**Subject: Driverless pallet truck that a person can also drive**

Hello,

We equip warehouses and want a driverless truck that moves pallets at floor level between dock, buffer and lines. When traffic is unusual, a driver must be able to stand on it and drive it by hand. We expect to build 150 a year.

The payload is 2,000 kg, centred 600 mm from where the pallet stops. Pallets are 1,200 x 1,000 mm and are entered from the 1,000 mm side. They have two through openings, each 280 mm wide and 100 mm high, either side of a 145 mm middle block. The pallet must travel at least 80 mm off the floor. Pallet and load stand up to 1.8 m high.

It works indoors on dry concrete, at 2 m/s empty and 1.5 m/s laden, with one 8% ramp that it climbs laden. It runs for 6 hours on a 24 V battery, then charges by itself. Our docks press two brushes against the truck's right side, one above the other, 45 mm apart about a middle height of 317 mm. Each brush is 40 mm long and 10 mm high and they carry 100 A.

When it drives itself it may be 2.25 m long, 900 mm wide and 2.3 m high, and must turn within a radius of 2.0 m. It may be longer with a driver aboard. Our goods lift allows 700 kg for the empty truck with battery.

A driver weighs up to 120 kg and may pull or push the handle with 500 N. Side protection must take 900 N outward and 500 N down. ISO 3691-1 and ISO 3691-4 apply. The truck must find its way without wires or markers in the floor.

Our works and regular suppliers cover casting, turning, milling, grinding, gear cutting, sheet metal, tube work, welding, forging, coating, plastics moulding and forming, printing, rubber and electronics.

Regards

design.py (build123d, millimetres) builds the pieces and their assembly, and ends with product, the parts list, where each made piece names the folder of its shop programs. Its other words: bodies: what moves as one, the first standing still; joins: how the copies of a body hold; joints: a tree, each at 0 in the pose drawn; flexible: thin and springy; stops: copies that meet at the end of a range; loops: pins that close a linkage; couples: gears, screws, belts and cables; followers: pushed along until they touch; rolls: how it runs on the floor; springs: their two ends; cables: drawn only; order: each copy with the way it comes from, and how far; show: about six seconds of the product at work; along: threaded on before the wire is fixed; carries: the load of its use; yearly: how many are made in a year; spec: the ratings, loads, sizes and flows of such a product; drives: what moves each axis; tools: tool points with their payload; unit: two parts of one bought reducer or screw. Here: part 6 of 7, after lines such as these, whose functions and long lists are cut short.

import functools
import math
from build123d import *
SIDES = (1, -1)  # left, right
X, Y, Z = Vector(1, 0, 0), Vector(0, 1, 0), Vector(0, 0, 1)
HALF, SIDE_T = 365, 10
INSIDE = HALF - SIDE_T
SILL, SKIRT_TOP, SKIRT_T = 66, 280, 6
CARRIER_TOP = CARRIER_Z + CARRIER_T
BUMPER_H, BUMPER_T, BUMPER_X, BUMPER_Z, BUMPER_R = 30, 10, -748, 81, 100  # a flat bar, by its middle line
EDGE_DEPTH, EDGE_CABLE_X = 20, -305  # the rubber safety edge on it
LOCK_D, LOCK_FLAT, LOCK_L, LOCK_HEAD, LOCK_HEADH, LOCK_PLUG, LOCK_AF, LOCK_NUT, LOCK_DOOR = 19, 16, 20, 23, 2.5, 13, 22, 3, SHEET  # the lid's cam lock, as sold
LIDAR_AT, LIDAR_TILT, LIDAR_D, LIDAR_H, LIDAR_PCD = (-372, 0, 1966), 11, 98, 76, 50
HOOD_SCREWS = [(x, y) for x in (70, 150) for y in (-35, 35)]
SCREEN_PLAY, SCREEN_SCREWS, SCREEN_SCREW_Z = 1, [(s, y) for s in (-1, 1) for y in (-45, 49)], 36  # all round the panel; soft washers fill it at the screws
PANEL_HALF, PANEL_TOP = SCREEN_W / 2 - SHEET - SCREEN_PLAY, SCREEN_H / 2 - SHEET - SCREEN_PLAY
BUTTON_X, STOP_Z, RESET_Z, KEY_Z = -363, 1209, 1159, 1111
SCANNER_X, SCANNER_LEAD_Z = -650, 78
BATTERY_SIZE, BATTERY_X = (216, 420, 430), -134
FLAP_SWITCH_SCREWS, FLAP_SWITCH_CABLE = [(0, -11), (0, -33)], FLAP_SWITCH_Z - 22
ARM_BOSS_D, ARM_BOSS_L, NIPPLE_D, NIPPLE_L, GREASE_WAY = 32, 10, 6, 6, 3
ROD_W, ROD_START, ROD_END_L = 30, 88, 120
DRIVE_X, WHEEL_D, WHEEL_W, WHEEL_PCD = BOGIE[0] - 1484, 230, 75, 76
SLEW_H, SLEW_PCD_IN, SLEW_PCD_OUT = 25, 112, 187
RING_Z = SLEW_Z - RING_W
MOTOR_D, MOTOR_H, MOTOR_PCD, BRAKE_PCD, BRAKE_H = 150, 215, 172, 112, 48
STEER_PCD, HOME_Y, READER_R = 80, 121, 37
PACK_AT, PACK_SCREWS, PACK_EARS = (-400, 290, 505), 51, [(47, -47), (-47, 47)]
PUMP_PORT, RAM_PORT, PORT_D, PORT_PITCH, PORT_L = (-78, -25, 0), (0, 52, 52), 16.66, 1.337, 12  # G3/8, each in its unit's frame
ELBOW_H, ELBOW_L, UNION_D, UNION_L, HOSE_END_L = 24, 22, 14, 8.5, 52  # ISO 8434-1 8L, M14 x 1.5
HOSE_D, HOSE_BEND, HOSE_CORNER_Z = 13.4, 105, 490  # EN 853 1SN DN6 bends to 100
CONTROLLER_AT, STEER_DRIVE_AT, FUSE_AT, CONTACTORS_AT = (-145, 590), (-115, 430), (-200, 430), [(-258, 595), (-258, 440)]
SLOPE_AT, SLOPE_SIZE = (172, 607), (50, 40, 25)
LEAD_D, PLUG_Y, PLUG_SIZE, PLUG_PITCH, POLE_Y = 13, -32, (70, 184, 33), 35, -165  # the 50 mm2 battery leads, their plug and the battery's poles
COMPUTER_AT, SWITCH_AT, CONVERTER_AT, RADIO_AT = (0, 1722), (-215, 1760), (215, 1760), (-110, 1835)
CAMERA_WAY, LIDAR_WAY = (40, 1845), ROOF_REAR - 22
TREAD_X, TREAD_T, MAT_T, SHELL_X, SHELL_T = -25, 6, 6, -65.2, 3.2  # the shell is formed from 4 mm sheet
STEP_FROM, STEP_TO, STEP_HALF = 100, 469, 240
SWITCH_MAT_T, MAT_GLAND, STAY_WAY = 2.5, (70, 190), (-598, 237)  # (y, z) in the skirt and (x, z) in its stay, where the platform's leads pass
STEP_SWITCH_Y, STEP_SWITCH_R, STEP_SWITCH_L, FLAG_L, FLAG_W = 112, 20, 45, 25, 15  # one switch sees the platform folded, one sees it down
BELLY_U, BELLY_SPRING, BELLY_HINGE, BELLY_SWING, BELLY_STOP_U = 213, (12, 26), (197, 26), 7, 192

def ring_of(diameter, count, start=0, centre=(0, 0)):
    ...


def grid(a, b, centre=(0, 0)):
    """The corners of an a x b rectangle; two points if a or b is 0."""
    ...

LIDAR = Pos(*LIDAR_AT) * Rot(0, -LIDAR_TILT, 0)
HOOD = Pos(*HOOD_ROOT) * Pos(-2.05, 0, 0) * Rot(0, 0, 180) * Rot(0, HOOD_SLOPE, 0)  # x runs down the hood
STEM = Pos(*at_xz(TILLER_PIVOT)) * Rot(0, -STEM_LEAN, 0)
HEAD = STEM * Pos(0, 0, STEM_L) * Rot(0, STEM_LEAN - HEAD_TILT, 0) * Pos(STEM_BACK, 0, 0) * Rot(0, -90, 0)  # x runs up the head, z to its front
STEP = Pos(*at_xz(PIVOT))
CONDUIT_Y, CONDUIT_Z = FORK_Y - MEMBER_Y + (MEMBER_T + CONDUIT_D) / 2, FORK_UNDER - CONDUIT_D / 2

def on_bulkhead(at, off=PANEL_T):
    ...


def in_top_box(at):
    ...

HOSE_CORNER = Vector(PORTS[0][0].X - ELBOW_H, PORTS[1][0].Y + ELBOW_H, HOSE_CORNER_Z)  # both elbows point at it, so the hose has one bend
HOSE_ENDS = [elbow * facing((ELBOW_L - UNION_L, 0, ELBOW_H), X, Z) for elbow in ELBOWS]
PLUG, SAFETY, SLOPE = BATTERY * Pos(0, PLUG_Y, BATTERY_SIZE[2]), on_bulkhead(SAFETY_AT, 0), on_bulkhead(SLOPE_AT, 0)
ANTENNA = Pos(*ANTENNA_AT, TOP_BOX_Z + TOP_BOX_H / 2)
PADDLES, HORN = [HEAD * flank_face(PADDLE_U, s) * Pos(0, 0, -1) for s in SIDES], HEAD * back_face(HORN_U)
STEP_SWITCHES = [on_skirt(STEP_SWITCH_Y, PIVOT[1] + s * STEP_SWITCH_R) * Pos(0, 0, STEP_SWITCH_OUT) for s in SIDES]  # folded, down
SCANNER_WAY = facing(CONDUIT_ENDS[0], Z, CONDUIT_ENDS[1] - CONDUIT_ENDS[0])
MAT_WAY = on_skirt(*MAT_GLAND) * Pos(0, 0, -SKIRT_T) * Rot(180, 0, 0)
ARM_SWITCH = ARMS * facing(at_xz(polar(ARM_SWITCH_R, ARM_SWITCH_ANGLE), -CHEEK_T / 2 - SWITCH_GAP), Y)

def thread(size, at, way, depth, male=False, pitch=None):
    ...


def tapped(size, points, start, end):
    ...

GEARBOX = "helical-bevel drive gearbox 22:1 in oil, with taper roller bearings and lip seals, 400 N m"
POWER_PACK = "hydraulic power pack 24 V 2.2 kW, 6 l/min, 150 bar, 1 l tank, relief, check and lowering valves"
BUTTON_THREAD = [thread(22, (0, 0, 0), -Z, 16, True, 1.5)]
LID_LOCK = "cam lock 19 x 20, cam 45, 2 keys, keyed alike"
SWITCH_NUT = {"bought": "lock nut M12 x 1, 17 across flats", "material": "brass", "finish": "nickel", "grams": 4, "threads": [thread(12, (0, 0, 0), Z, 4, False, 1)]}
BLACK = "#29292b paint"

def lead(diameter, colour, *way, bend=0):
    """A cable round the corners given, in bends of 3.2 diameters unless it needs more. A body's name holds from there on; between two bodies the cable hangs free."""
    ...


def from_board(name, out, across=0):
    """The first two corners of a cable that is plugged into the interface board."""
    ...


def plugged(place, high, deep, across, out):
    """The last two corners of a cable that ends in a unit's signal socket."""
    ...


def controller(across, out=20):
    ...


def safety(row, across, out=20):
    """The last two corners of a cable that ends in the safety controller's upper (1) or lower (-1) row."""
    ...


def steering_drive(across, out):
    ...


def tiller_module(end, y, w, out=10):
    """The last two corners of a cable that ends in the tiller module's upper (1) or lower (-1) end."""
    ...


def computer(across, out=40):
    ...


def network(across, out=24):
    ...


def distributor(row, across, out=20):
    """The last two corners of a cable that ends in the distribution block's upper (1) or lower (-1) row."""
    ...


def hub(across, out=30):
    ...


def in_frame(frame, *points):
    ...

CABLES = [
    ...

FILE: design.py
    lead(5, "red", (-311, -76, 733), (-345, -76, 733), (-358, -58, 700), (-358, -58, 500), (-360, -91, 460), (-331, -91, 460)),
    lead(5, "black", (-356, -169, 643), (-360, -180, 530), (-360, -139, 460), (-331, -139, 460)),
    lead(9, "orange", (-442, -132, 511), (-405, -132, 511), (-365, -115, 460), (-331, -115, 460)),
    lead(5, "red", (-332, -212, 451), (-345, -224, 475), (-345, -224, 715), (-335, -148, 733), (-311, -148, 733)),
    lead(4, "red", (-311, -124, 733), (-336, -124, 745), (-366, -48, 745), (-370, -48, 362), (-370, 40, 362), *from_board("supply", 45, -2.5)[::-1]),
    lead(4, "black", (-356, -169, 643), (-366, -186, 530), (-378, -160, 368), (-378, 45, 368), *from_board("supply", 30, 2.5)[::-1]),
    # hydraulic hose, 1/4 inch, 225 bar
    lead(HOSE_D, "black", *in_frame(HOSE_ENDS[0], (0, 0, HOSE_END_L)), HOSE_CORNER, *in_frame(HOSE_ENDS[1], (0, 0, HOSE_END_L + 20)), "barrel", *in_frame(HOSE_ENDS[1], (0, 0, HOSE_END_L)), bend=HOSE_BEND),
    # drives
    lead(5, "grey", (-484, 64, 584), (-484, 100, 584), (-420, 56, 578), *safety(1, 0, 40)),
    lead(5, "green", (-519, 13, 607), (-519, 90, 607), (-420, 126, 594), *safety(1, -10, 36)),
    lead(5, "green", (-484, -132, 565), (-484, -132, 630), (-480, 60, 618), (-400, 142, 604), *safety(1, -20, 30)),
    lead(5, "grey", (-449, -13, 607), (-449, -110, 607), *controller(-22, 45)),
    lead(4, "grey", (-400, -40, 504), (-400, -75, 504), *controller(-42, 40)),
    lead(5, "grey", (-425, 186, 505), (-425, 164, 505), *safety(-1, -39, 44)),
    lead(5, "grey", (-400, 192, 640), (-400, 160, 640), (-384, 60, 600), (-384, -120, 590), *controller(-10, 30)),
    lead(4, "grey", (-484, 121, 353), (-484, 121, 375), (-395, 80, 380), (-395, -60, 385), *steering_drive(-12, 40)),
    lead(5, "violet", *controller(10, 22)[::-1], *steering_drive(14, 32)),
    lead(4, "grey", *controller(46)[::-1], *plugged(on_bulkhead(CONTACTORS_AT[1]), 66, 58, 0, 24)),
    lead(6, "violet", *from_board("controller", 60), (-384, 50, 400), (-384, -160, 410), *controller(24, 45)),
    lead(4, "grey", (-295, -101.5, 790), (-295, -118, 790), (-330, -118, 792), (-364, -60, 720), (-342, 48, 682), (-364, 50, 396), *from_board("forks up", 50)[::-1]),
    lead(4, "grey", (-295, 101.5, 604), (-295, 120, 604), (-330, 120, 604), (-342, 64, 590), (-356, 60, 396), *from_board("forks down", 38)[::-1]),
    # safety controller
    lead(5, "violet", *from_board("safety", 48), *safety(-1, 20, 20)),
    lead(4, "violet", *plugged(SLOPE, *SLOPE_SIZE[1:], 13, 38)[::-1], *safety(1, -29, 18)),
    lead(5, "grey", *safety(1, 10, 46)[::-1], (-376, 50, 575), (-376, -100, 572), (-373, -225, 570), *plugged(on_bulkhead(CONTACTORS_AT[0]), 70, 70, 0, 26)),
    lead(4, "grey", *safety(-1, 48, 44)[::-1], (-376, 40, 530), (-378, -160, 508), *controller(34, 30)),
    lead(4, "grey", *safety(-1, 38, 50)[::-1], (-380, 30, 462), (-336, -70, 425), *steering_drive(-22, 30)),
    lead(3, "grey", *in_frame(ARM_SWITCH, (0, 0, -58), (0, 0, -69)), (-490, -76, 800), (-494, -70, 690), (-490, 72, 650), *safety(1, 20, 30)),
    # around the skirt; the platform's leads go through it above the scanner's plane
    lead(5, "grey", (-626, 29, SCANNER_LEAD_Z), (-626, 34, SCANNER_LEAD_Z), *in_frame(SCANNER_WAY, (-14, 0, 0), (122, 0, 0)), (-550, 149, 106), (-544, 205, 240), (-544, 205, 375), (-414, 150, 394), *safety(-1, -10, 30)),
    lead(4, "grey", *in_frame(STEP_SWITCHES[0], (0, 0, -STEP_SWITCH_L), (0, 0, -STEP_SWITCH_L - 21)), (-598, 140, 240.5), (-598, 172, 240.5), (-552, 199, 282), (-552, 199, 385), (-437, 156, 412), *safety(-1, -20, 26)),
    lead(4, "grey", *in_frame(STEP_SWITCHES[1], (0, 0, -STEP_SWITCH_L), (0, 0, -STEP_SWITCH_L - 19)), (-595, 140, 235.5), (-595, 176, 235.5), (-552, 206, 266), (-552, 206, 392), (-428, 166, 416), *safety(-1, -29, 34)),
    lead(4, "grey", "platform", *in_frame(STEP, *((x, MAT_GLAND[0], z) for x, z in ((TREAD_X + 1, STEP_FROM + 3), (TREAD_X + 1, 40), (-19, 12)))), "chassis", *in_frame(MAT_WAY, (0, 0, -22), (0, 0, 40)),
         (-590, 132, 188), (-601, 128, 235.5), (-601, 186, 235.5), (-550, 212, 262), (-550, 212, 368), (-423, 186, 395), *safety(-1, -50, 40)),
    lead(3, "grey", (-372, -365, 171), (-372, -350, 171), (-365, -340, 163), (-293, -322, 163), (-293, -322, 302), (-343, -326, 305), (-343, -326, 352), (-392, -100, 356), (-392, 30, 356),
         (-360, 125, 375), *from_board("dock", 30)[::-1]),
    lead(3, "grey", (EDGE_CABLE_X, -HALF - BUMPER_T, BUMPER_Z), (EDGE_CABLE_X, -334, BUMPER_Z), (-294, -330, 150), (-294, -330, 310), (-342, -334, 310), (-342, -334, 356), (-397, -100, 350), (-397, 40, 350), (-379, 118, 430), *safety(-1, 4, 40)),
    # deck and tiller
    lead(5, "grey", *safety(1, 40, 18)[::-1], (-344, 78, 640), (-362, 50, 700), (-372, -60, 772), (-366, -200, 790), (-424, -266, 790), (-424, -266, 828)),
    lead(5, "grey", *from_board("deck key", 40), (-345, 58, 480), (-345, 56, 640), (-372, 30, 690), (-378, -60, 708), (-468, -110, 712), (-468, -212, 770), (-468, -212, 828)),
    lead(4, "grey", *from_board("tiller encoder", 46), (-346, 198, 440), (-345, 196, 540), (-334, 196, 620), (-312, 200, 826), (-371, 45, 830), (-371, 13, 830)),
    lead(5, "violet", *from_board("tiller", 34), (-326, 226, 440), (-322, 212, 620), (-304, 210, 818), (-366, 70, 820), (-378, -2, 794), (-325, -2, 794), (-325, -2, 830), (-325, -1.5, 860), "tiller base", (-325, -2, 890), (-325, -2, 905),
         (-324, -2, 928), "tiller", *in_frame(STEM, (17, 0, -25), (17, 0, 0), (17, 1, 150)), *in_frame(HEAD, (0, 3, -21)), *tiller_module(-1, 6, -17, 20)),
    lead(3, "grey", "tiller base", (-341, -10, 922), (-319, -10, 922), (-320, -10, 936), "tiller", *in_frame(STEM, (17, -10, -25), (17, -10, 0), (17, -6, 150)), *in_frame(HEAD, (0, -4, -21)), *tiller_module(-1, -4, -18, 20)),
    lead(3, "grey", "tiller", *in_frame(HEAD, (187, 8, -18)), *tiller_module(1, 8, -18)),
    lead(3, "yellow", "tiller", *in_frame(HEAD, (66, -3, 25), (63, -3, 10), (26, -1, 10), (26, 0, -14), (0, 0, -14)), *in_frame(STEM, (11, 2, 150), (17, 7, 0), (17, 7, -25)),
         "tiller base", (-324, 3, 928), (-325, 3, 905), (-325, 3, 890), "chassis", (-325, 3, 860), (-325, 3, 802), (-325, 58, 792), (-334, 74, 660), (-342, 100, 613), *safety(1, 30, 18)),
    lead(2.5, "grey", "tiller", *in_frame(HEAD, (112, -8, 24), (112, -8, 9), (152, -8, 9), (152, -8, -11)), *tiller_module(1, -8, -11)),
    lead(2.5, "grey", "tiller", *in_frame(HEAD, (BELLY_U - 8, 0, 7.5), (162, 7, 7.5), (162, 7, -11)), *tiller_module(1, 7, -11)),
    lead(2.5, "grey", "tiller", *in_frame(HORN, (0, 0, -22), (0, 0, -34)), *tiller_module(1, 0, -18)),
    *[lead(2.5, "grey", "tiller", *in_frame(paddle, (0, 0, -20), (0, 0, -32)), *in_frame(HEAD, (116, s * 28, -42), (132, s * 12, -42), (134, s * 12, -19)), *tiller_module(1, s * 12, -19)[1:]) for s, paddle in zip(SIDES, PADDLES)],
    # up the posts
    lead(5, "grey", *from_board("post key", 42), (-340, 206, 600), (-345, 222, 700), (-363, 222, 805), (-363, 327, 805), (-363, 327, KEY_Z), (-363, 343, KEY_Z)),
    lead(5, "grey", *safety(1, -38, 36)[::-1], (-364, 198, 690), (-374, 204, 800), (-374, 330, 800), (-384, 326, 1100), (-384, 326, STOP_Z - 60), (-363, 326, STOP_Z), (-363, 343, STOP_Z)),
    lead(5, "grey", *safety(1, -48, 22)[::-1], (-350, 200, 690), (-350, 212, 812), (-350, 327, 812), (-346, 326, RESET_Z - 50), (-363, 326, RESET_Z), (-363, 343, RESET_Z)),
    lead(8, "violet", *from_board("mast", 50), (-340, 218, 560), (-334, 232, 700), (-338, 232, 800), (-338, 332, 800), (-338, 332, 900), (-336, 347, 1000), (-336, 347, 1730), (-302, 333, 1730), (-200, 333, 1730),
         (-242, 318, 1852), *distributor(1, 50, 40)),
    lead(5, "grey", *safety(1, 50, 24)[::-1], (-352, 66, 640), (-360, 40, 690), (-362, -60, 762), (-358, -200, 800), (-363, -327, 800), (-363, -327, STOP_Z), (-363, -343, STOP_Z)),
    lead(4, "grey", *from_board("speaker", 38), (-332, 200, 490), (-330, 204, 640), (-340, 240, 729), (-363, 310, 729), (-363, 365, 729)),
    # top box
    *[lead(6, "red", *distributor(-1, way, 30)[::-1], *plugged(in_top_box(CONVERTER_AT), 96, 32, terminal, 30)) for way, terminal in ((52, 14), (38, -14))],
    lead(6, "red", *distributor(-1, 20, 44)[::-1], *computer(56, 24)),
    lead(5, "violet", *distributor(-1, 6, 44)[::-1], *computer(43, 20)),
    lead(4, "red", *distributor(1, -22, 50)[::-1], (-202, -190, 1834), (-240, SWITCH_AT[0], 1850), (-240, SWITCH_AT[0], 1808)),
    lead(4, "red", *distributor(1, -36, 36)[::-1], (-240, 36, 1870), *plugged(in_top_box(RADIO_AT), 46, 28, 22, 24)),
    lead(4, "black", *in_frame(LIDAR, (63, 3.8, 9), (126, 3.8, 9)), (LIDAR_WAY, 3.8, 1920), (LIDAR_WAY, 3.8, 1850), (-218, 53, 1854), *distributor(1, -50, 26), bend=22),
    lead(4, "red", *in_frame(HOOD, (48, -CAMERA_WAY[0] - 3.2, -30), (19, -CAMERA_WAY[0] - 3.2, -30)), (-228, CAMERA_WAY[0] + 3.2, CAMERA_WAY[1]), *distributor(-1, -50)),
    lead(3, "red", (-220, -180.5, 1642), (-220, -180.5, 1690), (-236, -120, 1798), (-244, 90, 1802), *distributor(-1, -36)),
    lead(3, "red", (-220, 189.5, 1642), (-220, 189.5, 1685), (-260, 150, 1752), *distributor(-1, -14)),
    lead(6, "blue", *computer(-30)[::-1], *network(16)),
    lead(6, "blue", *network(8, 30)[::-1], *plugged(in_top_box(RADIO_AT), 46, 28, 0, 60)),
    lead(3, "black", *in_frame(ANTENNA, (0, 0, -14), (0, 0, -32)), (in_top_box(RADIO_AT) * Pos(0, 13, 28)).position),
    lead(7, "black", *in_frame(LIDAR, (63, -2.2, 9), (126, -2.2, 9)), (LIDAR_WAY, -2.2, 1920), (LIDAR_WAY, -2.2, 1815), (-180, -120, 1790), *network(0, 40)),
    lead(6, "black", *in_frame(HOOD, (48, 2.2 - CAMERA_WAY[0], -30), (19, 2.2 - CAMERA_WAY[0], -30)), (-200, CAMERA_WAY[0] - 2.2, CAMERA_WAY[1]), (-170, -150, 1800), *network(-8, 44)),
    lead(5, "blue", (-220, -185, 1642), (-220, -185, 1670), (-170, -240, 1680), *network(-16, 36)),
    lead(5, "blue", (-220, 185, 1642), (-220, 185, 1668), (-182, 120, 1662), (-178, -120, 1662), (-165, -190, 1690), *network(12, 42)),
    lead(6, "black", *computer(30, 50)[::-1], (-190, 333, 1700), (-322, 333, 1700), (-358, 328, 1383), (-358, 385, 1383)),
    *[lead(4, "grey", *computer(s * 10 - 10 + 40 * min(s, 0), 36)[::-1], (-185, s * 333, 1714), (-348, s * 333, 1714), (-348, s * 333, 1667), (-348, s * 365, 1667)) for s in SIDES],
    # load frame; like the battery's leads, the first hangs from above and slackens as the forks rise
    lead(7, "violet", *from_board("load frame", 24), (-330, 130, 482), (-440, 140, 560), (-474, 174, 620), (-474, 174, 830.5), (-415, 174, 830.5), "load frame", (-320, 174, 690), (-205, 174, 690), (-190, 228, 680), (-190, 228, 330), *hub(0, 60)),
    lead(5, "grey", "load frame", (-90, 185, 653), (-90, 185, 685), (-90, 232, 685), (-120, 232, 340), *hub(10, 45)),
    lead(4, "grey", "load frame", (0, 0, FLAP_SWITCH_CABLE), (-60, 0, FLAP_SWITCH_CABLE), (-168, 70, 190), (-168, 200, 198), (-168, 318, 198), (-168, 318, 282), *hub(-10, 26)),
    *[lead(5, "grey", "load frame", *hub(-5 * s, 36)[::-1], (-178, 315 + 5 * s, 290), (-178, 315 + 5 * s, 200 - 4 * s), (-178, s * 146, 200 - 4 * s), (-28, s * CONDUIT_Y, 196), (-28, s * CONDUIT_Y, CONDUIT_Z),
           (1090, s * CONDUIT_Y, CONDUIT_Z), (1112, s * 170, 79), (1128, s * 170, 79)) for s in SIDES],
]

product = {
    "name": "Autonomous stand-on pallet truck, 2000 kg",
    "yearly": 150,
    "pieces": {
        "Left side plate": {"folder": "left_side_plate", "material": "mild steel S235", "finish": BLACK},
        "Right side plate": {"folder": "right_side_plate", "material": "mild steel S235", "finish": BLACK},
        "Bulkhead": {"folder": "bulkhead", "material": "mild steel S235", "finish": BLACK},
        "Skirt": {"folder": "skirt", "material": "mild steel S235", "finish": BLACK},
        "Carrier": {"folder": "carrier", "material": "mild steel S235", "finish": BLACK},
        "Skirt stay": {"folder": "skirt_stay", "material": "mild steel S235", "finish": BLACK},
        "Head plate": {"folder": "head_plate", "material": "mild steel S235", "finish": BLACK},
        "Bumper": {"folder": "bumper", "material": "mild steel S235", "finish": BLACK},
        "Scanner shelf": {"folder": "scanner_shelf", "material": "mild steel S235", "finish": BLACK},
        "Scanner conduit": {"folder": "scanner_conduit", "material": "mild steel S235", "finish": BLACK},
        "Side tab": {"folder": "side_tab", "material": "mild steel S235", "finish": BLACK},
        "Top tab": {"folder": "top_tab", "material": "mild steel S235", "finish": BLACK},
        "Switch tab": {"folder": "switch_tab", "material": "mild steel S235", "finish": BLACK},
        "Post tab": {"folder": "post_tab", "material": "mild steel S235", "finish": BLACK},
        "Left liner": {"folder": "left_liner", "material": "mild steel S235", "finish": BLACK},
        "Right liner": {"folder": "right_liner", "material": "mild steel S235", "finish": BLACK},
        "Crossbeam": {"folder": "crossbeam", "material": "mild steel S235", "finish": BLACK},
        "Roof": {"folder": "roof", "material": "mild steel S235", "finish": BLACK},
        "Lidar wedge": {"folder": "lidar_wedge", "material": "mild steel S235", "finish": BLACK},
        "Hood mount": {"folder": "hood_mount", "material": "mild steel S235", "finish": BLACK},
        "Hood": {"folder": "hood", "material": "mild steel S235", "finish": BLACK},
        "Rocker lug": {"folder": "rocker_lug", "material": "mild steel S235", "finish": BLACK},
        "Link cheek": {"folder": "link_cheek", "material": "mild steel S235", "finish": BLACK},
        "Cylinder cheek": {"folder": "cylinder_cheek", "material": "mild steel S235", "finish": BLACK},
        "Hinge cheek": {"folder": "hinge_cheek", "material": "mild steel S235", "finish": BLACK},
        "Hinge floor": {"folder": "hinge_floor", "material": "mild steel S235", "finish": BLACK},
        "Hinge guard": {"folder": "hinge_guard", "material": "mild steel S235", "finish": BLACK},
        "Up stop": {"folder": "up_stop", "material": "mild steel S235", "finish": BLACK},
        "Strut foot lug": {"folder": "strut_foot_lug", "material": "mild steel S235", "finish": BLACK},
        "Arm lug": {"folder": "arm_lug", "material": "mild steel S235", "finish": BLACK},
        "Detent block": {"folder": "detent_block", "material": "mild steel S235", "finish": BLACK},
        "Top box": {"folder": "top_box", "material": "steel DC01", "finish": BLACK},
        "Top box lid": {"folder": "top_box_lid", "material": "steel DC01", "finish": BLACK},
        "Lid lock": {"bought": LID_LOCK, "material": "zinc", "finish": "chrome", "grams": 21, "threads": [thread(LOCK_D, (0, 0, 0), -Z, LOCK_L, True, 1)]},
        "Lid lock plug": {"bought": LID_LOCK, "material": "zinc", "finish": "zinc steel", "grams": 28},
        "Lid key": {"bought": LID_LOCK, "material": "brass", "finish": "nickel", "grams": 7},
        "Lid lock nut": {"bought": LID_LOCK, "material": "steel", "finish": "zinc steel", "grams": 3.2, "threads": [thread(LOCK_D, (0, 0, -LOCK_DOOR), -Z, LOCK_NUT, False, 1)]},
        "Equipment plate": {"folder": "equipment_plate", "material": "aluminium 5052-H32", "finish": "aluminium"},
        "Top box screw": {"bought": "ISO4762 M6x14"},
        "Camera grommet": {"bought": "cable bush for an 18 hole", "material": "PA6", "finish": "black plastic", "grams": 2},
        "Lidar grommet": {"bought": "cable bush for a 20 hole", "material": "PA6", "finish": "black plastic", "grams": 3},
        "Screen grommet": {"bought": "cable bush for a 24 hole", "material": "PA6", "finish": "black plastic", "grams": 3},
        "Way bush": {"bought": "cable bush for a 30 hole", "material": "PA6", "finish": "black plastic", "grams": 4},
        "Safety edge": {"bought": "safety contact edge 30 x 20, 1.6 m, self-adhesive, with end resistor and lead", "material": "rubber EPDM", "finish": "#2c2c2e rubber", "grams": 560},
        "Clinch nut": {"bought": "CLINCH M4"},
        "Top lid washer": {"bought": "self-adhesive rubber sealing washer 4.5 x 12, 1 thick before it is squeezed", "material": "rubber EPDM", "finish": "black rubber", "grams": 0.1},
        "Top lid screw": {"bought": "ISO7380 M4x8"},
        "Navigation computer": {"bought": "navigation controller 220 x 132 x 50, 18 to 28 V 30 W, 2 CAN, Ethernet", "material": "aluminium", "finish": "dark grey paint", "grams": 1500},
        "Network switch": {"bought": "industrial Ethernet switch, 8 ports, 24 V 5 W", "material": "aluminium", "finish": "blue paint", "grams": 450},
        "DC converter": {"bought": "isolated DC/DC converter 24 V to 24 V, 200 W", "material": "aluminium", "finish": "aluminium", "grams": 500},
        "Radio": {"bought": "Wi-Fi and 5G client, 24 V 6 W", "material": "aluminium", "finish": "grey paint", "grams": 250},
        "Distribution block": {"bought": "distribution block 24 V 10 A, 8 fused ways, with through terminals for the feed and CAN", "material": "PA6", "finish": "grey plastic", "grams": 160},
        "Antenna": {"bought": "puck antenna for Wi-Fi and 5G, M12 stud, with coaxial lead", "material": "ASA", "finish": "black plastic", "grams": 40, "threads": [thread(12, (0, 0, 0), -Z, 14, True, 1)]},
        "Antenna nut": SWITCH_NUT,
        "Unit screw": {"bought": "ISO4762 M4x8"},
        "Lidar": {"bought": "3D navigation lidar, 360 degrees, 24 V 10 W", "material": "aluminium", "finish": "black anodised", "grams": 750, "threads": tapped(4, ring_of(LIDAR_PCD, 3), 0, 10)},
        "Lidar cap": {"bought": "3D navigation lidar, 360 degrees, 24 V 10 W", "material": "aluminium", "finish": "aluminium", "grams": 100},
        "Lidar screw": {"bought": "ISO4762 M4x10"},
        "Obstacle camera": {"bought": "3D obstacle camera, 24 V 8 W", "material": "aluminium", "finish": "black anodised", "grams": 850, "threads": tapped(4, HOOD_SCREWS, -3, -13)},
        "Hood screw": {"bought": "ISO7380 M4x10"},
        "Pallet camera": {"bought": "stereo pallet camera, 24 V 3 W", "material": "aluminium", "finish": "black anodised", "grams": 250, "threads": tapped(4, grid(60, 60), 0, -10)},
        "Camera screw": {"bought": "ISO4762 M4x10"},
        "Screen case": {"folder": "screen_case", "material": "steel DC01", "finish": BLACK},
        "Screen apron": {"folder": "screen_apron", "material": "steel DC01", "finish": BLACK},
        "Case screw": {"bought": "ISO4762 M5x10"},
        "Touchscreen": {"bought": "10.1 inch touch panel, 24 V 10 W", "material": "aluminium", "finish": "black plastic", "grams": 950, "threads": [thread(4, (s * PANEL_HALF, y, SCREEN_SCREW_Z), X * -s, 10) for s, y in SCREEN_SCREWS]},
        "Screen glass": {"bought": "10.1 inch touch panel, 24 V 10 W", "material": "glass", "finish": "#4a4f58 plastic", "grams": 130},
        "Screen screw": {"bought": "ISO7380 M4x10"},
        "Screen washer": {"bought": "self-adhesive cellular rubber washer 4.5 x 12, 1.5 thick before it is squeezed", "material": "rubber EPDM", "finish": "black rubber", "grams": 0.1},
        "Turn lamp": {"bought": "LED turn signal lamp, 24 V 2 W", "material": "PC", "finish": "#2a2a2c plastic", "grams": 35},
        "Lamp screw": {"bought": "ISO7380 M3x12"},
        "Speaker": {"bought": "voice module with speaker, 24 V 5 W", "material": "ABS", "finish": "#9a9a9a plastic", "grams": 140},
        "Speaker screw": {"bought": "ISO4762 M3x14"},
        "Docking sensor": {"bought": "infrared docking transceiver, 24 V 1 W", "material": "ABS", "finish": "#b0b0b0 plastic", "grams": 40},
        "Docking screw": {"bought": "ISO4762 M3x12"},
        "Stop button": {"bought": "emergency stop button 22 mm, 40 mm head, 2 NC, 22 deep, with moulded lead and plug", "material": "PA6", "finish": "black plastic", "grams": 40, "threads": BUTTON_THREAD},
        "Stop button head": {"bought": "emergency stop button 22 mm, 40 mm head, 2 NC, 22 deep, with moulded lead and plug", "material": "PA6", "finish": "red plastic", "grams": 14},
        "Deck stop": {"bought": "emergency stop button 22 mm, 56 mm head, 2 NC, 22 deep, with moulded lead and plug", "material": "PA6", "finish": "red plastic", "grams": 40, "threads": BUTTON_THREAD},
        "Deck stop head": {"bought": "emergency stop button 22 mm, 56 mm head, 2 NC, 22 deep, with moulded lead and plug", "material": "PA6", "finish": "red plastic", "grams": 30},
        "Reset button": {"bought": "push button 22 mm, momentary, 1 NO, 22 deep, with moulded lead and plug", "material": "stainless steel 304", "finish": "stainless steel", "grams": 50, "threads": BUTTON_THREAD},
        "Reset cap": {"bought": "push button 22 mm, momentary, 1 NO, 22 deep, with moulded lead and plug", "material": "PA6", "finish": "grey plastic", "grams": 3},
        "Key switch": {"bought": "key switch 22 mm, 2 positions, 2 NO, 22 deep, with moulded lead and plug", "material": "zinc", "finish": "chrome", "grams": 60, "threads": BUTTON_THREAD},
        "Key": {"bought": "key switch 22 mm, 2 positions, 2 NO, 22 deep, with moulded lead and plug", "material": "brass", "finish": "nickel", "grams": 15},
        "Charging block": {"folder": "charging_block", "material": "acetal (POM)", "finish": "#6cc83c plastic"},
        "Contact strip": {"folder": "contact_strip", "material": "brass C260", "finish": "brass"},
        "Strip sleeve": {"bought": "flanged spacer sleeve 6.2 x 10 x 25, flange 20 x 2", "material": "brass", "finish": "brass", "grams": 15},
        "Strip screw": {"bought": "ISO10642 M6x45"},
        "Strip lug": {"bought": "tubular cable lug 25 mm2, M6, angled 90 degrees", "material": "copper", "finish": "nickel", "grams": 14},
        "Strip nut": {"bought": "ISO7040 M6"},
        "Block sleeve": {"bought": "compression sleeve 6.2 x 8 x 20", "material": "steel", "finish": "zinc steel", "grams": 3},
        "Block screw": {"bought": "ISO4762 M6x30"},
        "Low scanner": {"bought": "safety laser scanner 180 degrees, 24 V 4 W, 2 OSSD outputs, 4 switchable field sets", "material": "aluminium", "finish": "black plastic", "grams": 130, "threads": tapped(4, grid(44, 44), 0, 10)},
        "Low scanner window": {"bought": "safety laser scanner 180 degrees, 24 V 4 W, 2 OSSD outputs, 4 switchable field sets", "material": "PC", "finish": "#5a1a20 plastic", "grams": 40},
        "Scanner screw": {"bought": "ISO7380 M4x12"},
        "Front cover": {"folder": "front_cover", "material": "ABS", "finish": "#2f7fd8 plastic"},
        "Cover washer": {"bought": "large washer ISO 7093 6.4 x 18 x 1.6", "material": "steel", "finish": "blackened steel", "grams": 2.8},
        "Cover screw": {"bought": "ISO7380 M6x12", "finish": "blackened steel"},
        "Deck": {"folder": "deck", "material": "ABS", "finish": "black plastic"},
        "Cover sleeve": {"bought": "compression sleeve 6.2 x 8 x 4", "material": "steel", "finish": "zinc steel", "grams": 0.6},
        "Deck screw": {"bought": "ISO7380 M6x12", "finish": "blackened steel"},
        "Castor bracket": {"folder": "castor_bracket", "material": "mild steel S235", "finish": BLACK},
        "Castor gusset": {"folder": "castor_gusset", "material": "mild steel S235", "finish": BLACK},
        "Side washer": {"bought": "ISO7089 M10"},
        "Side bolt": {"bought": "ISO4017 M10x25"},
        "Castor plate": {"bought": "sprung swivel castor 130 x 55, polyurethane, 400 kg", "material": "steel", "finish": "zinc steel", "grams": 700},
        "Castor fork": {"bought": "sprung swivel castor 130 x 55, polyurethane, 400 kg", "material": "steel", "finish": "zinc steel", "grams": 950},
        "Castor wheel": {"bought": "sprung swivel castor 130 x 55, polyurethane, 400 kg", "material": "polyurethane on cast iron", "finish": "#d9a520 plastic", "grams": 2400},
        "Castor screw": {"bought": "ISO4762 M8x16"},
        "Gearbox case": {"bought": GEARBOX, "material": "cast iron", "finish": "dark grey paint", "grams": 15500, "threads": tapped(8, ring_of(SLEW_PCD_IN, 8, 22.5), RING_Z, RING_Z - 14)},
        "Gearbox input": {"bought": GEARBOX, "material": "case-hardening steel 16MnCr5", "finish": "ground steel", "grams": 250},
        "Gearbox countershaft": {"bought": GEARBOX, "material": "case-hardening steel 16MnCr5", "finish": "ground steel", "grams": 1200},
        "Gearbox output": {"bought": GEARBOX, "material": "case-hardening steel 16MnCr5", "finish": "ground steel", "grams": 2700, "threads": [thread(10, (x, 8, z), Y, 15.8) for x, z in ring_of(WHEEL_PCD, 5)]},
        "Drive wheel centre": {"bought": "drive wheel 230 x 75, polyurethane on cast iron, 1200 kg", "material": "cast iron", "finish": "dark grey paint", "grams": 5300},
        "Drive tyre": {"bought": "drive wheel 230 x 75, polyurethane on cast iron, 1200 kg", "material": "polyurethane", "finish": "#d9a520 plastic", "grams": 1200},
        "Wheel screw": {"bought": "ISO4762 M10x30"},  # with thread locker
        "Ring gear": {"folder": "ring_gear", "material": "steel C45", "finish": "blackened steel"},
        "Slewing outer ring": {"bought": "sealed four-point slewing bearing 90 x 210 x 25, static 120 kN", "material": "bearing steel", "finish": "ground steel", "grams": 2900, "threads": tapped(8, ring_of(SLEW_PCD_OUT, 8, 22.5), SLEW_H, 2)},
        "Slewing inner ring": {"bought": "sealed four-point slewing bearing 90 x 210 x 25, static 120 kN", "material": "bearing steel", "finish": "ground steel", "grams": 1900},
        "Inner ring screw": {"bought": "ISO4762 M8x50"},  # with thread locker
        "Outer ring screw": {"bought": "ISO4762 M8x35"},
        "Traction stator": {"bought": "AC traction motor 24 V 1.6 kW, 2750 rpm, with winding sensor", "material": "aluminium", "finish": "aluminium", "grams": 13500, "threads": tapped(6, ring_of(BRAKE_PCD, 3, 90), MOTOR_H, MOTOR_H - 16)},
        "Traction rotor": {"bought": "AC traction motor 24 V 1.6 kW, 2750 rpm, with winding sensor", "material": "steel", "finish": "steel", "grams": 5200},
        "Motor screw": {"bought": "ISO4762 M8x25"},
        "Brake body": {"bought": "spring-applied brake 16 N m, 24 V 30 W, bore 20, 128 x 48", "material": "steel", "finish": "zinc steel", "grams": 2350, "threads": tapped(3, grid(2 * READER_R, 16), BRAKE_H, BRAKE_H - 9)},
        "Brake disc": {"bought": "spring-applied brake 16 N m, 24 V 30 W, bore 20, 128 x 48", "material": "steel", "finish": "dark grey paint", "grams": 255},
        "Brake screw": {"bought": "ISO4762 M6x60"},
        "Motor encoder ring": {"bought": "magnetic encoder ring 50, bore 20, 64 pole pairs", "material": "steel", "finish": "dark grey paint", "grams": 110},
        "Encoder reader": {"bought": "magnetic encoder reader, two channels, 24 V", "material": "PBT", "finish": "black plastic", "grams": 15},
        "Tiller angle sensor": {"bought": "absolute magnetic encoder reader, CANopen, 24 V", "material": "PBT", "finish": "black plastic", "grams": 15},
        "Safe encoder": {"bought": "safety magnetic encoder reader PL d, sine and cosine, 24 V", "material": "PBT", "finish": "yellow plastic", "grams": 15},
        "Reader screw": {"bought": "ISO4762 M3x20"},
        "Steering motor": {"bought": "brushless planetary gear motor 24 V 400 W, 45:1, 50 N m, with two-channel multi-turn absolute safety encoder", "material": "aluminium", "finish": "black anodised", "grams": 3600},
        "Steering shaft": {"bought": "brushless planetary gear motor 24 V 400 W, 45:1, 50 N m, with two-channel multi-turn absolute safety encoder", "material": "steel", "finish": "ground steel", "grams": 220, "threads": [thread(6, (0, 0, RING_Z - 1.5 - CARRIER_TOP), Z, 18)]},
        "Steering screw": {"bought": "ISO4762 M6x20"},
        "Steering pinion": {"folder": "steering_pinion", "material": "steel C45", "finish": "blackened steel"},
        "Pinion washer": {"bought": "large washer 6.4 x 24 x 2", "material": "steel", "finish": "zinc steel", "grams": 7},
        "Pinion screw": {"bought": "ISO4762 M6x16"},  # with thread locker
        "Proximity switch": {"bought": "inductive proximity switch M12 x 1, 24 V", "material": "brass", "finish": "nickel", "grams": 30, "threads": [thread(12, (0, 0, -0.5), -Z, 70.5, True, 1)]},
        "Arm switch": {"bought": "inductive proximity switch M12 x 1, 58 long, 24 V", "material": "brass", "finish": "nickel", "grams": 24, "threads": [thread(12, (0, 0, -0.5), -Z, 52.5, True, 1)]},
        "Platform switch": {"bought": "inductive safety switch M12 x 1, 45 long, range 4 mm, 24 V, 2 OSSD outputs", "material": "brass", "finish": "nickel", "grams": 20, "threads": [thread(12, (0, 0, -0.5), -Z, STEP_SWITCH_L - 5.5, True, 1)]},
        "Switch nut": SWITCH_NUT,
        "Mat gland": {"bought": "brass cable gland M16 x 1.5, cable 4 to 8 mm, IP68", "material": "brass", "finish": "nickel", "grams": 30, "threads": [thread(16, (0, 0, 0), -Z, SKIRT_T, True, 1.5)]},
        "Stay grommet": {"bought": "cable bush for a 20 hole", "material": "PA6", "finish": "black plastic", "grams": 3},
        "Cylinder barrel": {"bought": "single-acting hydraulic cylinder 55/45 x 115, eyes for 20 mm pins, 180 bar", "material": "steel", "finish": "black paint", "grams": 2500, "threads": [thread(PORT_D, RAM_PORT, -Y, PORT_L + 2, False, PORT_PITCH)]},
        "Cylinder ram": {"bought": "single-acting hydraulic cylinder 55/45 x 115, eyes for 20 mm pins, 180 bar", "material": "steel", "finish": "chrome", "grams": 2800},
        "Pump block": {"bought": POWER_PACK, "material": "aluminium", "finish": "aluminium", "grams": 3200, "threads": [thread(8, (x, INSIDE - PACK_AT[1], z), -Y, 20) for x, z in grid(PACK_SCREWS, 0)] + tapped(6, PACK_EARS, 28, 10) + tapped(6, PACK_EARS, -28, -10) + [thread(PORT_D, PUMP_PORT, X, PORT_L + 2, False, PORT_PITCH)]},
        "Pump motor": {"bought": POWER_PACK, "material": "steel", "finish": "black paint", "grams": 9500},
        "Oil tank": {"bought": POWER_PACK, "material": "HDPE", "finish": "white plastic", "grams": 1300},
        "Hose elbow": {"bought": "adjustable stud elbow ISO 8434-1, G3/8 to 8L (M14 x 1.5), with O-ring, 315 bar", "material": "steel", "finish": "zinc steel", "grams": 85,
                       "threads": [thread(PORT_D, (0, 0, 0), -Z, PORT_L, True, PORT_PITCH), thread(UNION_D, (ELBOW_L, 0, ELBOW_H), -X, UNION_L + 3, True, 1.5)]},
        "Hose end": {"bought": "crimped hose end DN6 with union nut M14 x 1.5 and sealing cone, 225 bar", "material": "steel", "finish": "zinc steel", "grams": 62, "threads": [thread(UNION_D, (0, 0, 0), Z, UNION_L, False, 1.5)]},
        "Pump screw": {"bought": "ISO4762 M6x20"},
        "Pack screw": {"bought": "ISO7380 M8x25", "finish": "blackened steel"},
        "Controller panel": {"folder": "controller_panel", "material": "aluminium 5052-H32", "finish": "aluminium"},
        "Panel screw": {"bought": "ISO4762 M6x16"},
        "Traction controller": {"bought": "AC motor controller 24 V 250 A, CAN, safe torque off, with contactor outputs", "material": "aluminium", "finish": "black plastic", "grams": 1700},
        "Steering drive": {"bought": "brushless servo drive 24 V 50 A, CAN, safe torque off", "material": "aluminium", "finish": "black anodised", "grams": 550},
        "Main fuse": {"bought": "fuse holder with 250 A fuse", "material": "PBT", "finish": "grey plastic", "grams": 130},
        "Contactor": {"bought": "sealed DC contactor 24 V coil, 500 A, with mirror contact and coil suppressor", "material": "PBT", "finish": "white plastic", "grams": 480},
        "Charging contactor": {"bought": "DC contactor 24 V coil, 200 A", "material": "PBT", "finish": "white plastic", "grams": 420},
        "Safety controller": {"bought": "safety controller PL e, 24 V 5 W, 24 inputs, test pulses, 2 encoder inputs, 8 safe outputs of 2 A, CANopen and CANopen Safety", "material": "PC", "finish": "yellow plastic", "grams": 380},
        "Branch fuses": {"bought": "two-way fuse holder with a 60 A and a 10 A fuse", "material": "PBT", "finish": "black plastic", "grams": 140},
        "Pump fuse": {"bought": "fuse holder with 150 A fuse", "material": "PBT", "finish": "black plastic", "grams": 70},
        "Slope sensor": {"bought": "safety inclination sensor PL d with gyro, 24 V 2 W, CANopen Safety", "material": "PBT", "finish": "yellow plastic", "grams": 90},
        "Electrics screw": {"bought": "ISO4762 M5x10"},
        "Lead clamp": {"bought": "twin cable clamp DIN 3015-3, 2 x 13, with cover plate", "material": "PP", "finish": "black plastic", "grams": 55},
        "Clamp screw": {"bought": "ISO4762 M8x35"},
        "Cable clip": {"bought": "P-clip for 7 mm cable, 12 wide", "material": "PA6", "finish": "black plastic", "grams": 1},
        "Clip screw": {"bought": "ISO4762 M5x10"},
        "Standoff": {"bought": "hexagon standoff M3 x 10, male and female", "material": "brass", "finish": "nickel", "grams": 2, "threads": [thread(3, (0, 0, 0), -Z, 6, True), thread(3, (0, 0, 10), -Z, 7)]},
        "Interface board": {"folder": "interface_board", "material": "FR4", "finish": "green"},
        "Board screw": {"bought": "ISO4762 M3x6"},
        "Left box side": {"folder": "left_box_side", "material": "mild steel S235", "finish": BLACK},
        "Right box side": {"folder": "right_box_side", "material": "mild steel S235", "finish": BLACK},
        "Fork face": {"folder": "fork_face", "material": "structural steel S355", "finish": BLACK},
        "Box front": {"folder": "box_front", "material": "structural steel S355", "finish": BLACK},
        "Cable gland": {"bought": "brass cable gland M20 x 1.5, cable 7 to 13 mm, IP68", "material": "brass", "finish": "nickel", "grams": 47, "threads": [thread(20, (0, 0, 0), -Z, 7, True, 1.5)]},
        "Box floor": {"folder": "box_floor", "material": "mild steel S235", "finish": BLACK},
        "Outer member": {"folder": "outer_member", "material": "structural steel S355", "finish": BLACK},
        "Inner member": {"folder": "inner_member", "material": "structural steel S355", "finish": BLACK},
        "Fork top": {"folder": "fork_top", "material": "structural steel S355", "finish": BLACK},
        "Conduit": {"folder": "conduit", "material": "mild steel S235", "finish": BLACK},
        "Tip nose": {"folder": "tip_nose", "material": "mild steel S235", "finish": BLACK},
        "Heel": {"folder": "heel", "material": "mild steel S235", "finish": BLACK},
        "Lift bracket": {"folder": "lift_bracket", "material": "structural steel S355", "finish": BLACK},
        "Tip guard": {"folder": "tip_guard", "material": "mild steel S235", "finish": BLACK},
        "Guard screw": {"bought": "ISO7380 M5x16", "finish": "blackened steel"},
        "Tip sensor": {"bought": "fork tip laser ranger, 24 V 3 W, with 3 m lead and a field plug", "material": "aluminium", "finish": "black anodised", "grams": 380, "threads": tapped(4, grid(100, 100), 0, -10)},
        "Tip screw": {"bought": "ISO10642 M4x14"},
        "Battery": {"bought": "lithium iron phosphate battery 24 V 150 Ah, 450 A for 30 s, steel case, with BMS, protection and thermistors", "material": "steel", "finish": "grey paint", "grams": 50000,
                    "threads": tapped(6, grid(0, PLUG_PITCH, (0, PLUG_Y)), BATTERY_SIZE[2], BATTERY_SIZE[2] - 15)},
        "Battery screw": {"bought": "ISO4762 M6x12"},
        "Battery plug": {"bought": "two-pole battery connector 350 A for 50 mm2, mated pair", "material": "PC", "finish": "grey plastic", "grams": 620},
        "Plug screw": {"bought": "ISO4762 M6x45"},
        "Sensor hub": {"bought": "sensor hub, 4 ports M12, CAN, 24 V", "material": "PBT", "finish": "black plastic", "grams": 120},
        "Hub screw": {"bought": "ISO4762 M4x10"},
        "Box lid": {"folder": "box_lid", "material": "mild steel S235", "finish": BLACK},
        "Lid tray": {"folder": "lid_tray", "material": "steel DC01", "finish": BLACK},
        "Lid screw": {"bought": "ISO7380 M4x10", "finish": "blackened steel"},
        "Flap": {"folder": "flap", "material": "steel DC01", "finish": BLACK},
        "Hinge wall leaf": {"bought": "cranked hinge 60 x 50", "material": "steel", "finish": "black paint", "grams": 40},
        "Hinge flap leaf": {"bought": "cranked hinge 60 x 50", "material": "steel", "finish": "black paint", "grams": 35},
        "Wall leaf screw": {"bought": "ISO7380 M4x10", "finish": "blackened steel"},
        "Flap leaf screw": {"bought": "ISO7380 M4x10", "finish": "blackened steel"},
        "Flap leaf nut": {"bought": "ISO10511 M4"},
        "Flap switch": {"bought": "limit switch with adjustable roller lever, spring return, trips at 20 of 70 degrees, 1 NO + 1 NC", "material": "PBT", "finish": "black plastic", "grams": 30},
        "Flap switch roller": {"bought": "limit switch with adjustable roller lever, spring return, trips at 20 of 70 degrees, 1 NO + 1 NC", "material": "steel", "finish": "blackened steel", "grams": 18},
        "Flap switch screw": {"bought": "ISO4762 M4x20", "finish": "blackened steel"},
        "Flap spring": {"folder": "flap_spring", "material": "spring steel", "finish": "blackened steel"},
        "Flap bolt": {"bought": "ISO4017 M6x45", "finish": "blackened steel"},
        "Flap nut": {"bought": "ISO4032 M6"},
        "Flap washer": {"bought": "large washer ISO 7093 6.4 x 18 x 1.6", "material": "steel", "finish": "zinc steel", "grams": 2.8},
        "Flap stop nut": {"bought": "ISO7040 M6"},
        "Rocker shaft": {"folder": "rocker_shaft", "material": "structural steel S355", "finish": BLACK},
        "Bell crank": {"folder": "bell_crank", "material": "structural steel S355", "finish": BLACK},
        "Rocker block": {"folder": "rocker_block", "material": "mild steel S235", "finish": BLACK},
        "Rocker bush": {"bought": "wrapped composite bush 60 x 65 x 40", "material": "steel", "finish": "bronze", "grams": 150},
        "Thrust ring": {"folder": "thrust_ring", "material": "phosphor bronze", "finish": "bronze"},
        "Rocker screw": {"bought": "ISO4762 M12x30", "finish": "blackened steel"},  # class 12.9, 120 N m, with thread locker: each takes 18 kN
        "Upper link": {"folder": "upper_link", "material": "mild steel S235", "finish": BLACK},
        "Link bush": {"bought": "wrapped composite bush 20 x 23 x 20", "material": "steel", "finish": "bronze", "grams": 15},
        "Link pin": {"folder": "link_pin", "material": "alloy steel 42CrMo4", "finish": "blackened steel"},
        "Pin shim": {"bought": "shim ring DIN 988 20 x 28 x 1", "material": "steel", "finish": "steel", "grams": 2.4},
        "Link circlip": {"bought": "shaft circlip DIN 471 20 x 1.2", "material": "spring steel", "finish": "blackened steel", "flexible": True},
        "Push rod": {"folder": "push_rod", "material": "structural steel S355", "finish": BLACK},
        "Rod head": {"folder": "rod_head", "material": "structural steel S355", "finish": BLACK},
        "Rod end": {"bought": "swing bolt DIN 444 B M20 x 120, class 8.8, eye bored 23 H7 for a bush", "material": "steel", "finish": "zinc steel", "grams": 410, "threads": [thread(20, (ROD_END_L - 46, 0, 0), X, 46, True)]},
        "Rod nut": {"bought": "ISO4035 M20"},
        "Wheel arm": {"folder": "wheel_arm", "material": "structural steel S355", "finish": BLACK},
        "Arm bridge": {"folder": "arm_bridge", "material": "structural steel S355", "finish": BLACK},
        "Arm boss": {"folder": "arm_boss", "material": "structural steel S355", "finish": BLACK},
        "Arm bush": {"folder": "arm_bush", "material": "phosphor bronze", "finish": "bronze"},
        "Arm pin": {"folder": "arm_pin", "material": "alloy steel 42CrMo4", "finish": "blackened steel"},
        "Pivot pin": {"folder": "pivot_pin", "material": "alloy steel 42CrMo4", "finish": "blackened steel"},
        "Grease nipple": {"bought": "flush funnel grease nipple M6 x 1, slotted", "material": "steel", "finish": "zinc steel", "grams": 1.2, "threads": [thread(NIPPLE_D, (0, 0, 0), -Z, NIPPLE_L, True)]},  # with thread sealant
        "Pivot set screw": {"bought": "ISO4026 M5x6"},  # with thread locker
        "Bogie stop": {"bought": "grooved pin ISO 8741 6 x 20", "material": "steel", "finish": "steel", "grams": 4.4},
        "Bogie plate": {"folder": "bogie_plate", "material": "structural steel S355", "finish": "zinc steel"},
        "Bogie pin": {"folder": "bogie_pin", "material": "alloy steel 42CrMo4", "finish": "blackened steel"},
        "Wheel axle": {"folder": "wheel_axle", "material": "steel C45", "finish": "steel"},

        "Axle pin": {"bought": "slotted spring pin ISO 8752 3 x 40", "material": "spring steel", "finish": "blackened steel", "grams": 1.4},
        "Wheel spacer": {"folder": "wheel_spacer", "material": "mild steel S235", "finish": "steel"},
        "Axle spacer": {"folder": "axle_spacer", "material": "mild steel S235", "finish": "steel"},
        "Load wheel": {"bought": "load wheel 85 x 70, polyurethane on steel, for 6204 bearings, 600 kg", "material": "polyurethane on steel", "finish": "#d9a520 plastic", "grams": 1150},
        "Wheel bearing inner": {"bought": "BEARING 6204"},
        "Wheel bearing outer": {"bought": "BEARING 6204"},
        "Knuckle": {"folder": "knuckle", "material": "mild steel S235", "finish": BLACK},
        "Switch flag": {"folder": "switch_flag", "material": "mild steel S235", "finish": BLACK},
        "Knuckle tie": {"folder": "knuckle_tie", "material": "mild steel S235", "finish": BLACK},
        "Tread": {"folder": "tread", "material": "mild steel S235", "finish": BLACK},
        "Strut head lug": {"folder": "strut_head_lug", "material": "mild steel S235", "finish": BLACK},
        "Switch mat": {"bought": "presence switch mat 2.5 thick, 470 x 370, self-adhesive, four-wire, 24 V", "material": "PVC", "finish": "black plastic", "grams": 520},
        "Mat": {"folder": "mat", "material": "rubber NR", "finish": "#3a3f45 rubber"},
        "Platform shell": {"folder": "platform_shell", "material": "ABS", "finish": "#2c2c2e plastic"},
        "Knuckle bush": {"bought": "wrapped composite bush 20 x 23 x 15", "material": "steel", "finish": "bronze", "grams": 11},
        "Platform shaft": {"folder": "platform_shaft", "material": "mild steel S235", "finish": "zinc steel"},
        "Shaft flag": {"folder": "shaft_flag", "material": "mild steel S235", "finish": "zinc steel"},
        "Flag screw": {"bought": "ISO7380 M6x16"},
        "Down stop": {"bought": "grooved pin ISO 8741 20 x 32", "material": "steel", "finish": "steel", "grams": 79},
        "Strut tube": {"bought": "gas spring with eyes 8/18, stroke 100, length 285, 800 N, damped on extension", "material": "steel", "finish": "black paint", "grams": 150},
        "Strut rod": {"bought": "gas spring with eyes 8/18, stroke 100, length 285, 800 N, damped on extension", "material": "steel", "finish": "chrome", "grams": 70},
        "Strut pin": {"folder": "strut_pin", "material": "alloy steel 42CrMo4", "finish": "zinc steel"},
        "Small circlip": {"bought": "shaft circlip DIN 471 8 x 0.8", "material": "spring steel", "finish": "blackened steel", "flexible": True},
        "Arm shaft": {"folder": "arm_shaft", "material": "steel C45", "finish": "zinc steel"},
        "Arm cam": {"folder": "arm_cam", "material": "alloy steel 42CrMo4", "finish": "blackened steel"},
        "Cam pin": {"bought": "slotted spring pin ISO 8752 6 x 40", "material": "spring steel", "finish": "blackened steel", "grams": 5},
        "Left arm": {"folder": "left_arm", "material": "structural steel S355", "finish": BLACK},
        "Right arm": {"folder": "right_arm", "material": "structural steel S355", "finish": BLACK},
        "Arm cross pin": {"bought": "slotted spring pin ISO 8752 8 x 32", "material": "spring steel", "finish": "blackened steel", "grams": 7.5},
        "Lock sector": {"folder": "lock_sector", "material": "structural steel S355", "finish": BLACK},
        "Lock bolt": {"folder": "lock_bolt", "material": "alloy steel 42CrMo4", "finish": "blackened steel"},
        "Lock spring": {"folder": "lock_spring", "material": "spring steel", "finish": "zinc steel"},
        "Lock spring guide": {"bought": "flanged plastic bush 20 x 23 x 21.5, flange 30 x 1.5", "material": "PA6", "finish": "black plastic", "grams": 3},
        "Lock circlip": {"bought": "shaft circlip DIN 471 20 x 1.2", "material": "spring steel", "finish": "blackened steel", "flexible": True},
        "Arm pad": {"folder": "arm_pad", "material": "foam", "finish": "#262628 rubber"},
        "Pad screw": {"bought": "ISO4762 M3x6", "finish": "blackened steel"},
        "Arm shaft bush": {"bought": "collared PTFE-lined bush, bore 25, outside 28, 11.5 long", "material": "steel", "finish": "bronze", "grams": 15},
        "Cam stop": {"bought": "grooved pin ISO 8741 20 x 120", "material": "steel", "finish": "steel", "grams": 295},
        "Detent ball": {"bought": "BALL 20"},
        "Detent spring": {"folder": "detent_spring", "material": "spring steel", "finish": "zinc steel"},
        "Screw plug": {"bought": "screw plug DIN908 M22x1.5, steel, hexagon socket 10", "material": "steel", "finish": "zinc steel", "grams": 51, "threads": [thread(22, (0, 0, 0), -Z, 14, True, 1.5)]},
        "Arm cowl": {"folder": "arm_cowl", "material": "ASA", "finish": "#1e1e20 plastic"},
        "Cowl screw": {"bought": "ISO4762 M5x40", "finish": "blackened steel"},
        "Tiller housing": {"folder": "tiller_housing", "material": "mild steel S235", "finish": "zinc steel"},
        "Housing screw": {"bought": "ISO4762 M6x45"},
        "Tiller bearing inner": {"bought": "BEARING 6005"},
        "Tiller bearing outer": {"bought": "BEARING 6005"},
        "Bearing spacer": {"folder": "bearing_spacer", "material": "mild steel S235", "finish": "steel"},
        "Swivel stop": {"bought": "grooved pin ISO 8741 12 x 55", "material": "steel", "finish": "steel", "grams": 49},
        "Tiller spindle": {"folder": "tiller_spindle", "material": "mild steel S235", "finish": BLACK},
        "Swivel pin": {"bought": "grooved pin ISO 8741 12 x 28", "material": "steel", "finish": "steel", "grams": 25},
        "Brake switch": {"bought": "flat inductive proximity switch 36 x 10 x 13, range 2 mm, 24 V", "material": "PBT", "finish": "yellow plastic", "grams": 12},
        "Brake switch screw": {"bought": "ISO4762 M3x16"},
        "Spindle circlip": {"bought": "shaft circlip DIN 471 25 x 1.2", "material": "spring steel", "finish": "blackened steel", "flexible": True},
        "Tiller encoder ring": {"bought": "magnetic encoder ring 76, bore 25, absolute", "material": "steel", "finish": "dark grey paint", "grams": 280, "threads": [thread(5, (0, 12.6, 5), Y, 25)]},
        "Ring set screw": {"bought": "ISO4026 M5x6"},  # with thread locker
        "Tiller ear": {"folder": "tiller_ear", "material": "mild steel S235", "finish": BLACK},
        "Stem stop": {"bought": "grooved pin ISO 8741 10 x 22", "material": "steel", "finish": "steel", "grams": 13.5},
        "Upright stop": {"folder": "upright_stop", "material": "mild steel S235", "finish": BLACK},
        "Left base cover": {"folder": "left_base_cover", "material": "ASA", "finish": "#1e1e20 plastic"},
        "Right base cover": {"folder": "right_base_cover", "material": "ASA", "finish": "#1e1e20 plastic"},
        "Base screw": {"bought": "ISO4762 M4x16", "finish": "blackened steel"},
        "Stem": {"folder": "stem", "material": "mild steel S235", "finish": BLACK},
        "Stem boss": {"folder": "stem_boss", "material": "mild steel S235", "finish": BLACK},
        "Brake cam": {"folder": "brake_cam", "material": "mild steel S235", "finish": BLACK},
        "Stem bush": {"bought": "wrapped composite bush 16 x 18 x 20", "material": "steel", "finish": "bronze", "grams": 8},
        "Tiller pin": {"folder": "tiller_pin", "material": "alloy steel 42CrMo4", "finish": "zinc steel"},
        "Pin circlip": {"bought": "shaft circlip DIN 471 16 x 1", "material": "spring steel", "finish": "blackened steel", "flexible": True},
        "Spring foot pin": {"folder": "spring_foot_pin", "material": "alloy steel 42CrMo4", "finish": "zinc steel"},
        "Spring head pin": {"folder": "spring_head_pin", "material": "alloy steel 42CrMo4", "finish": "zinc steel"},
        "Foot sleeve": {"bought": "spacer sleeve 8.2 x 12 x 26.5", "material": "PA6", "finish": "black plastic", "grams": 2},
        "Head sleeve": {"bought": "spacer sleeve 8.2 x 12 x 22.5", "material": "PA6", "finish": "black plastic", "grams": 2},
        "Tiller spring tube": {"bought": "gas spring with eyes 6/15, stroke 60, length 185, 300 N, damped on extension", "material": "steel", "finish": "black paint", "grams": 60},
        "Tiller spring rod": {"bought": "gas spring with eyes 6/15, stroke 60, length 185, 300 N, damped on extension", "material": "steel", "finish": "chrome", "grams": 28},
        "Stem cap": {"folder": "stem_cap", "material": "mild steel S235", "finish": BLACK},
        "Grip plate": {"folder": "grip_plate", "material": "mild steel S235", "finish": BLACK},
        "Grip rib": {"folder": "grip_rib", "material": "mild steel S235", "finish": BLACK},
        "Belly lug": {"folder": "belly_lug", "material": "mild steel S235", "finish": BLACK},
        "Grip loop": {"folder": "grip_loop", "material": "mild steel S235", "finish": BLACK},
        "Head front": {"folder": "head_front", "material": "ASA", "finish": "#3c3c3f plastic"},
        "Head back": {"folder": "head_back", "material": "ASA", "finish": "#262628 plastic"},
        "Head screw": {"bought": "TAPPING 4.2x38"},
        "Tiller display": {"bought": "battery and hour display, 24 V", "material": "PC", "finish": "black plastic", "grams": 20},
        "Mode switch": {"bought": "rotary selector 16 mm, 2 positions, 1 NO + 1 NC with positive opening", "material": "PA6", "finish": "black plastic", "grams": 18, "threads": [thread(16, (0, 0, 0), -Z, 22, True, 1)]},
        "Mode nut": {"bought": "panel nut M16 x 1", "material": "brass", "finish": "nickel", "grams": 4, "threads": [thread(16, (0, 0, 0), Z, 4, False, 1)]},
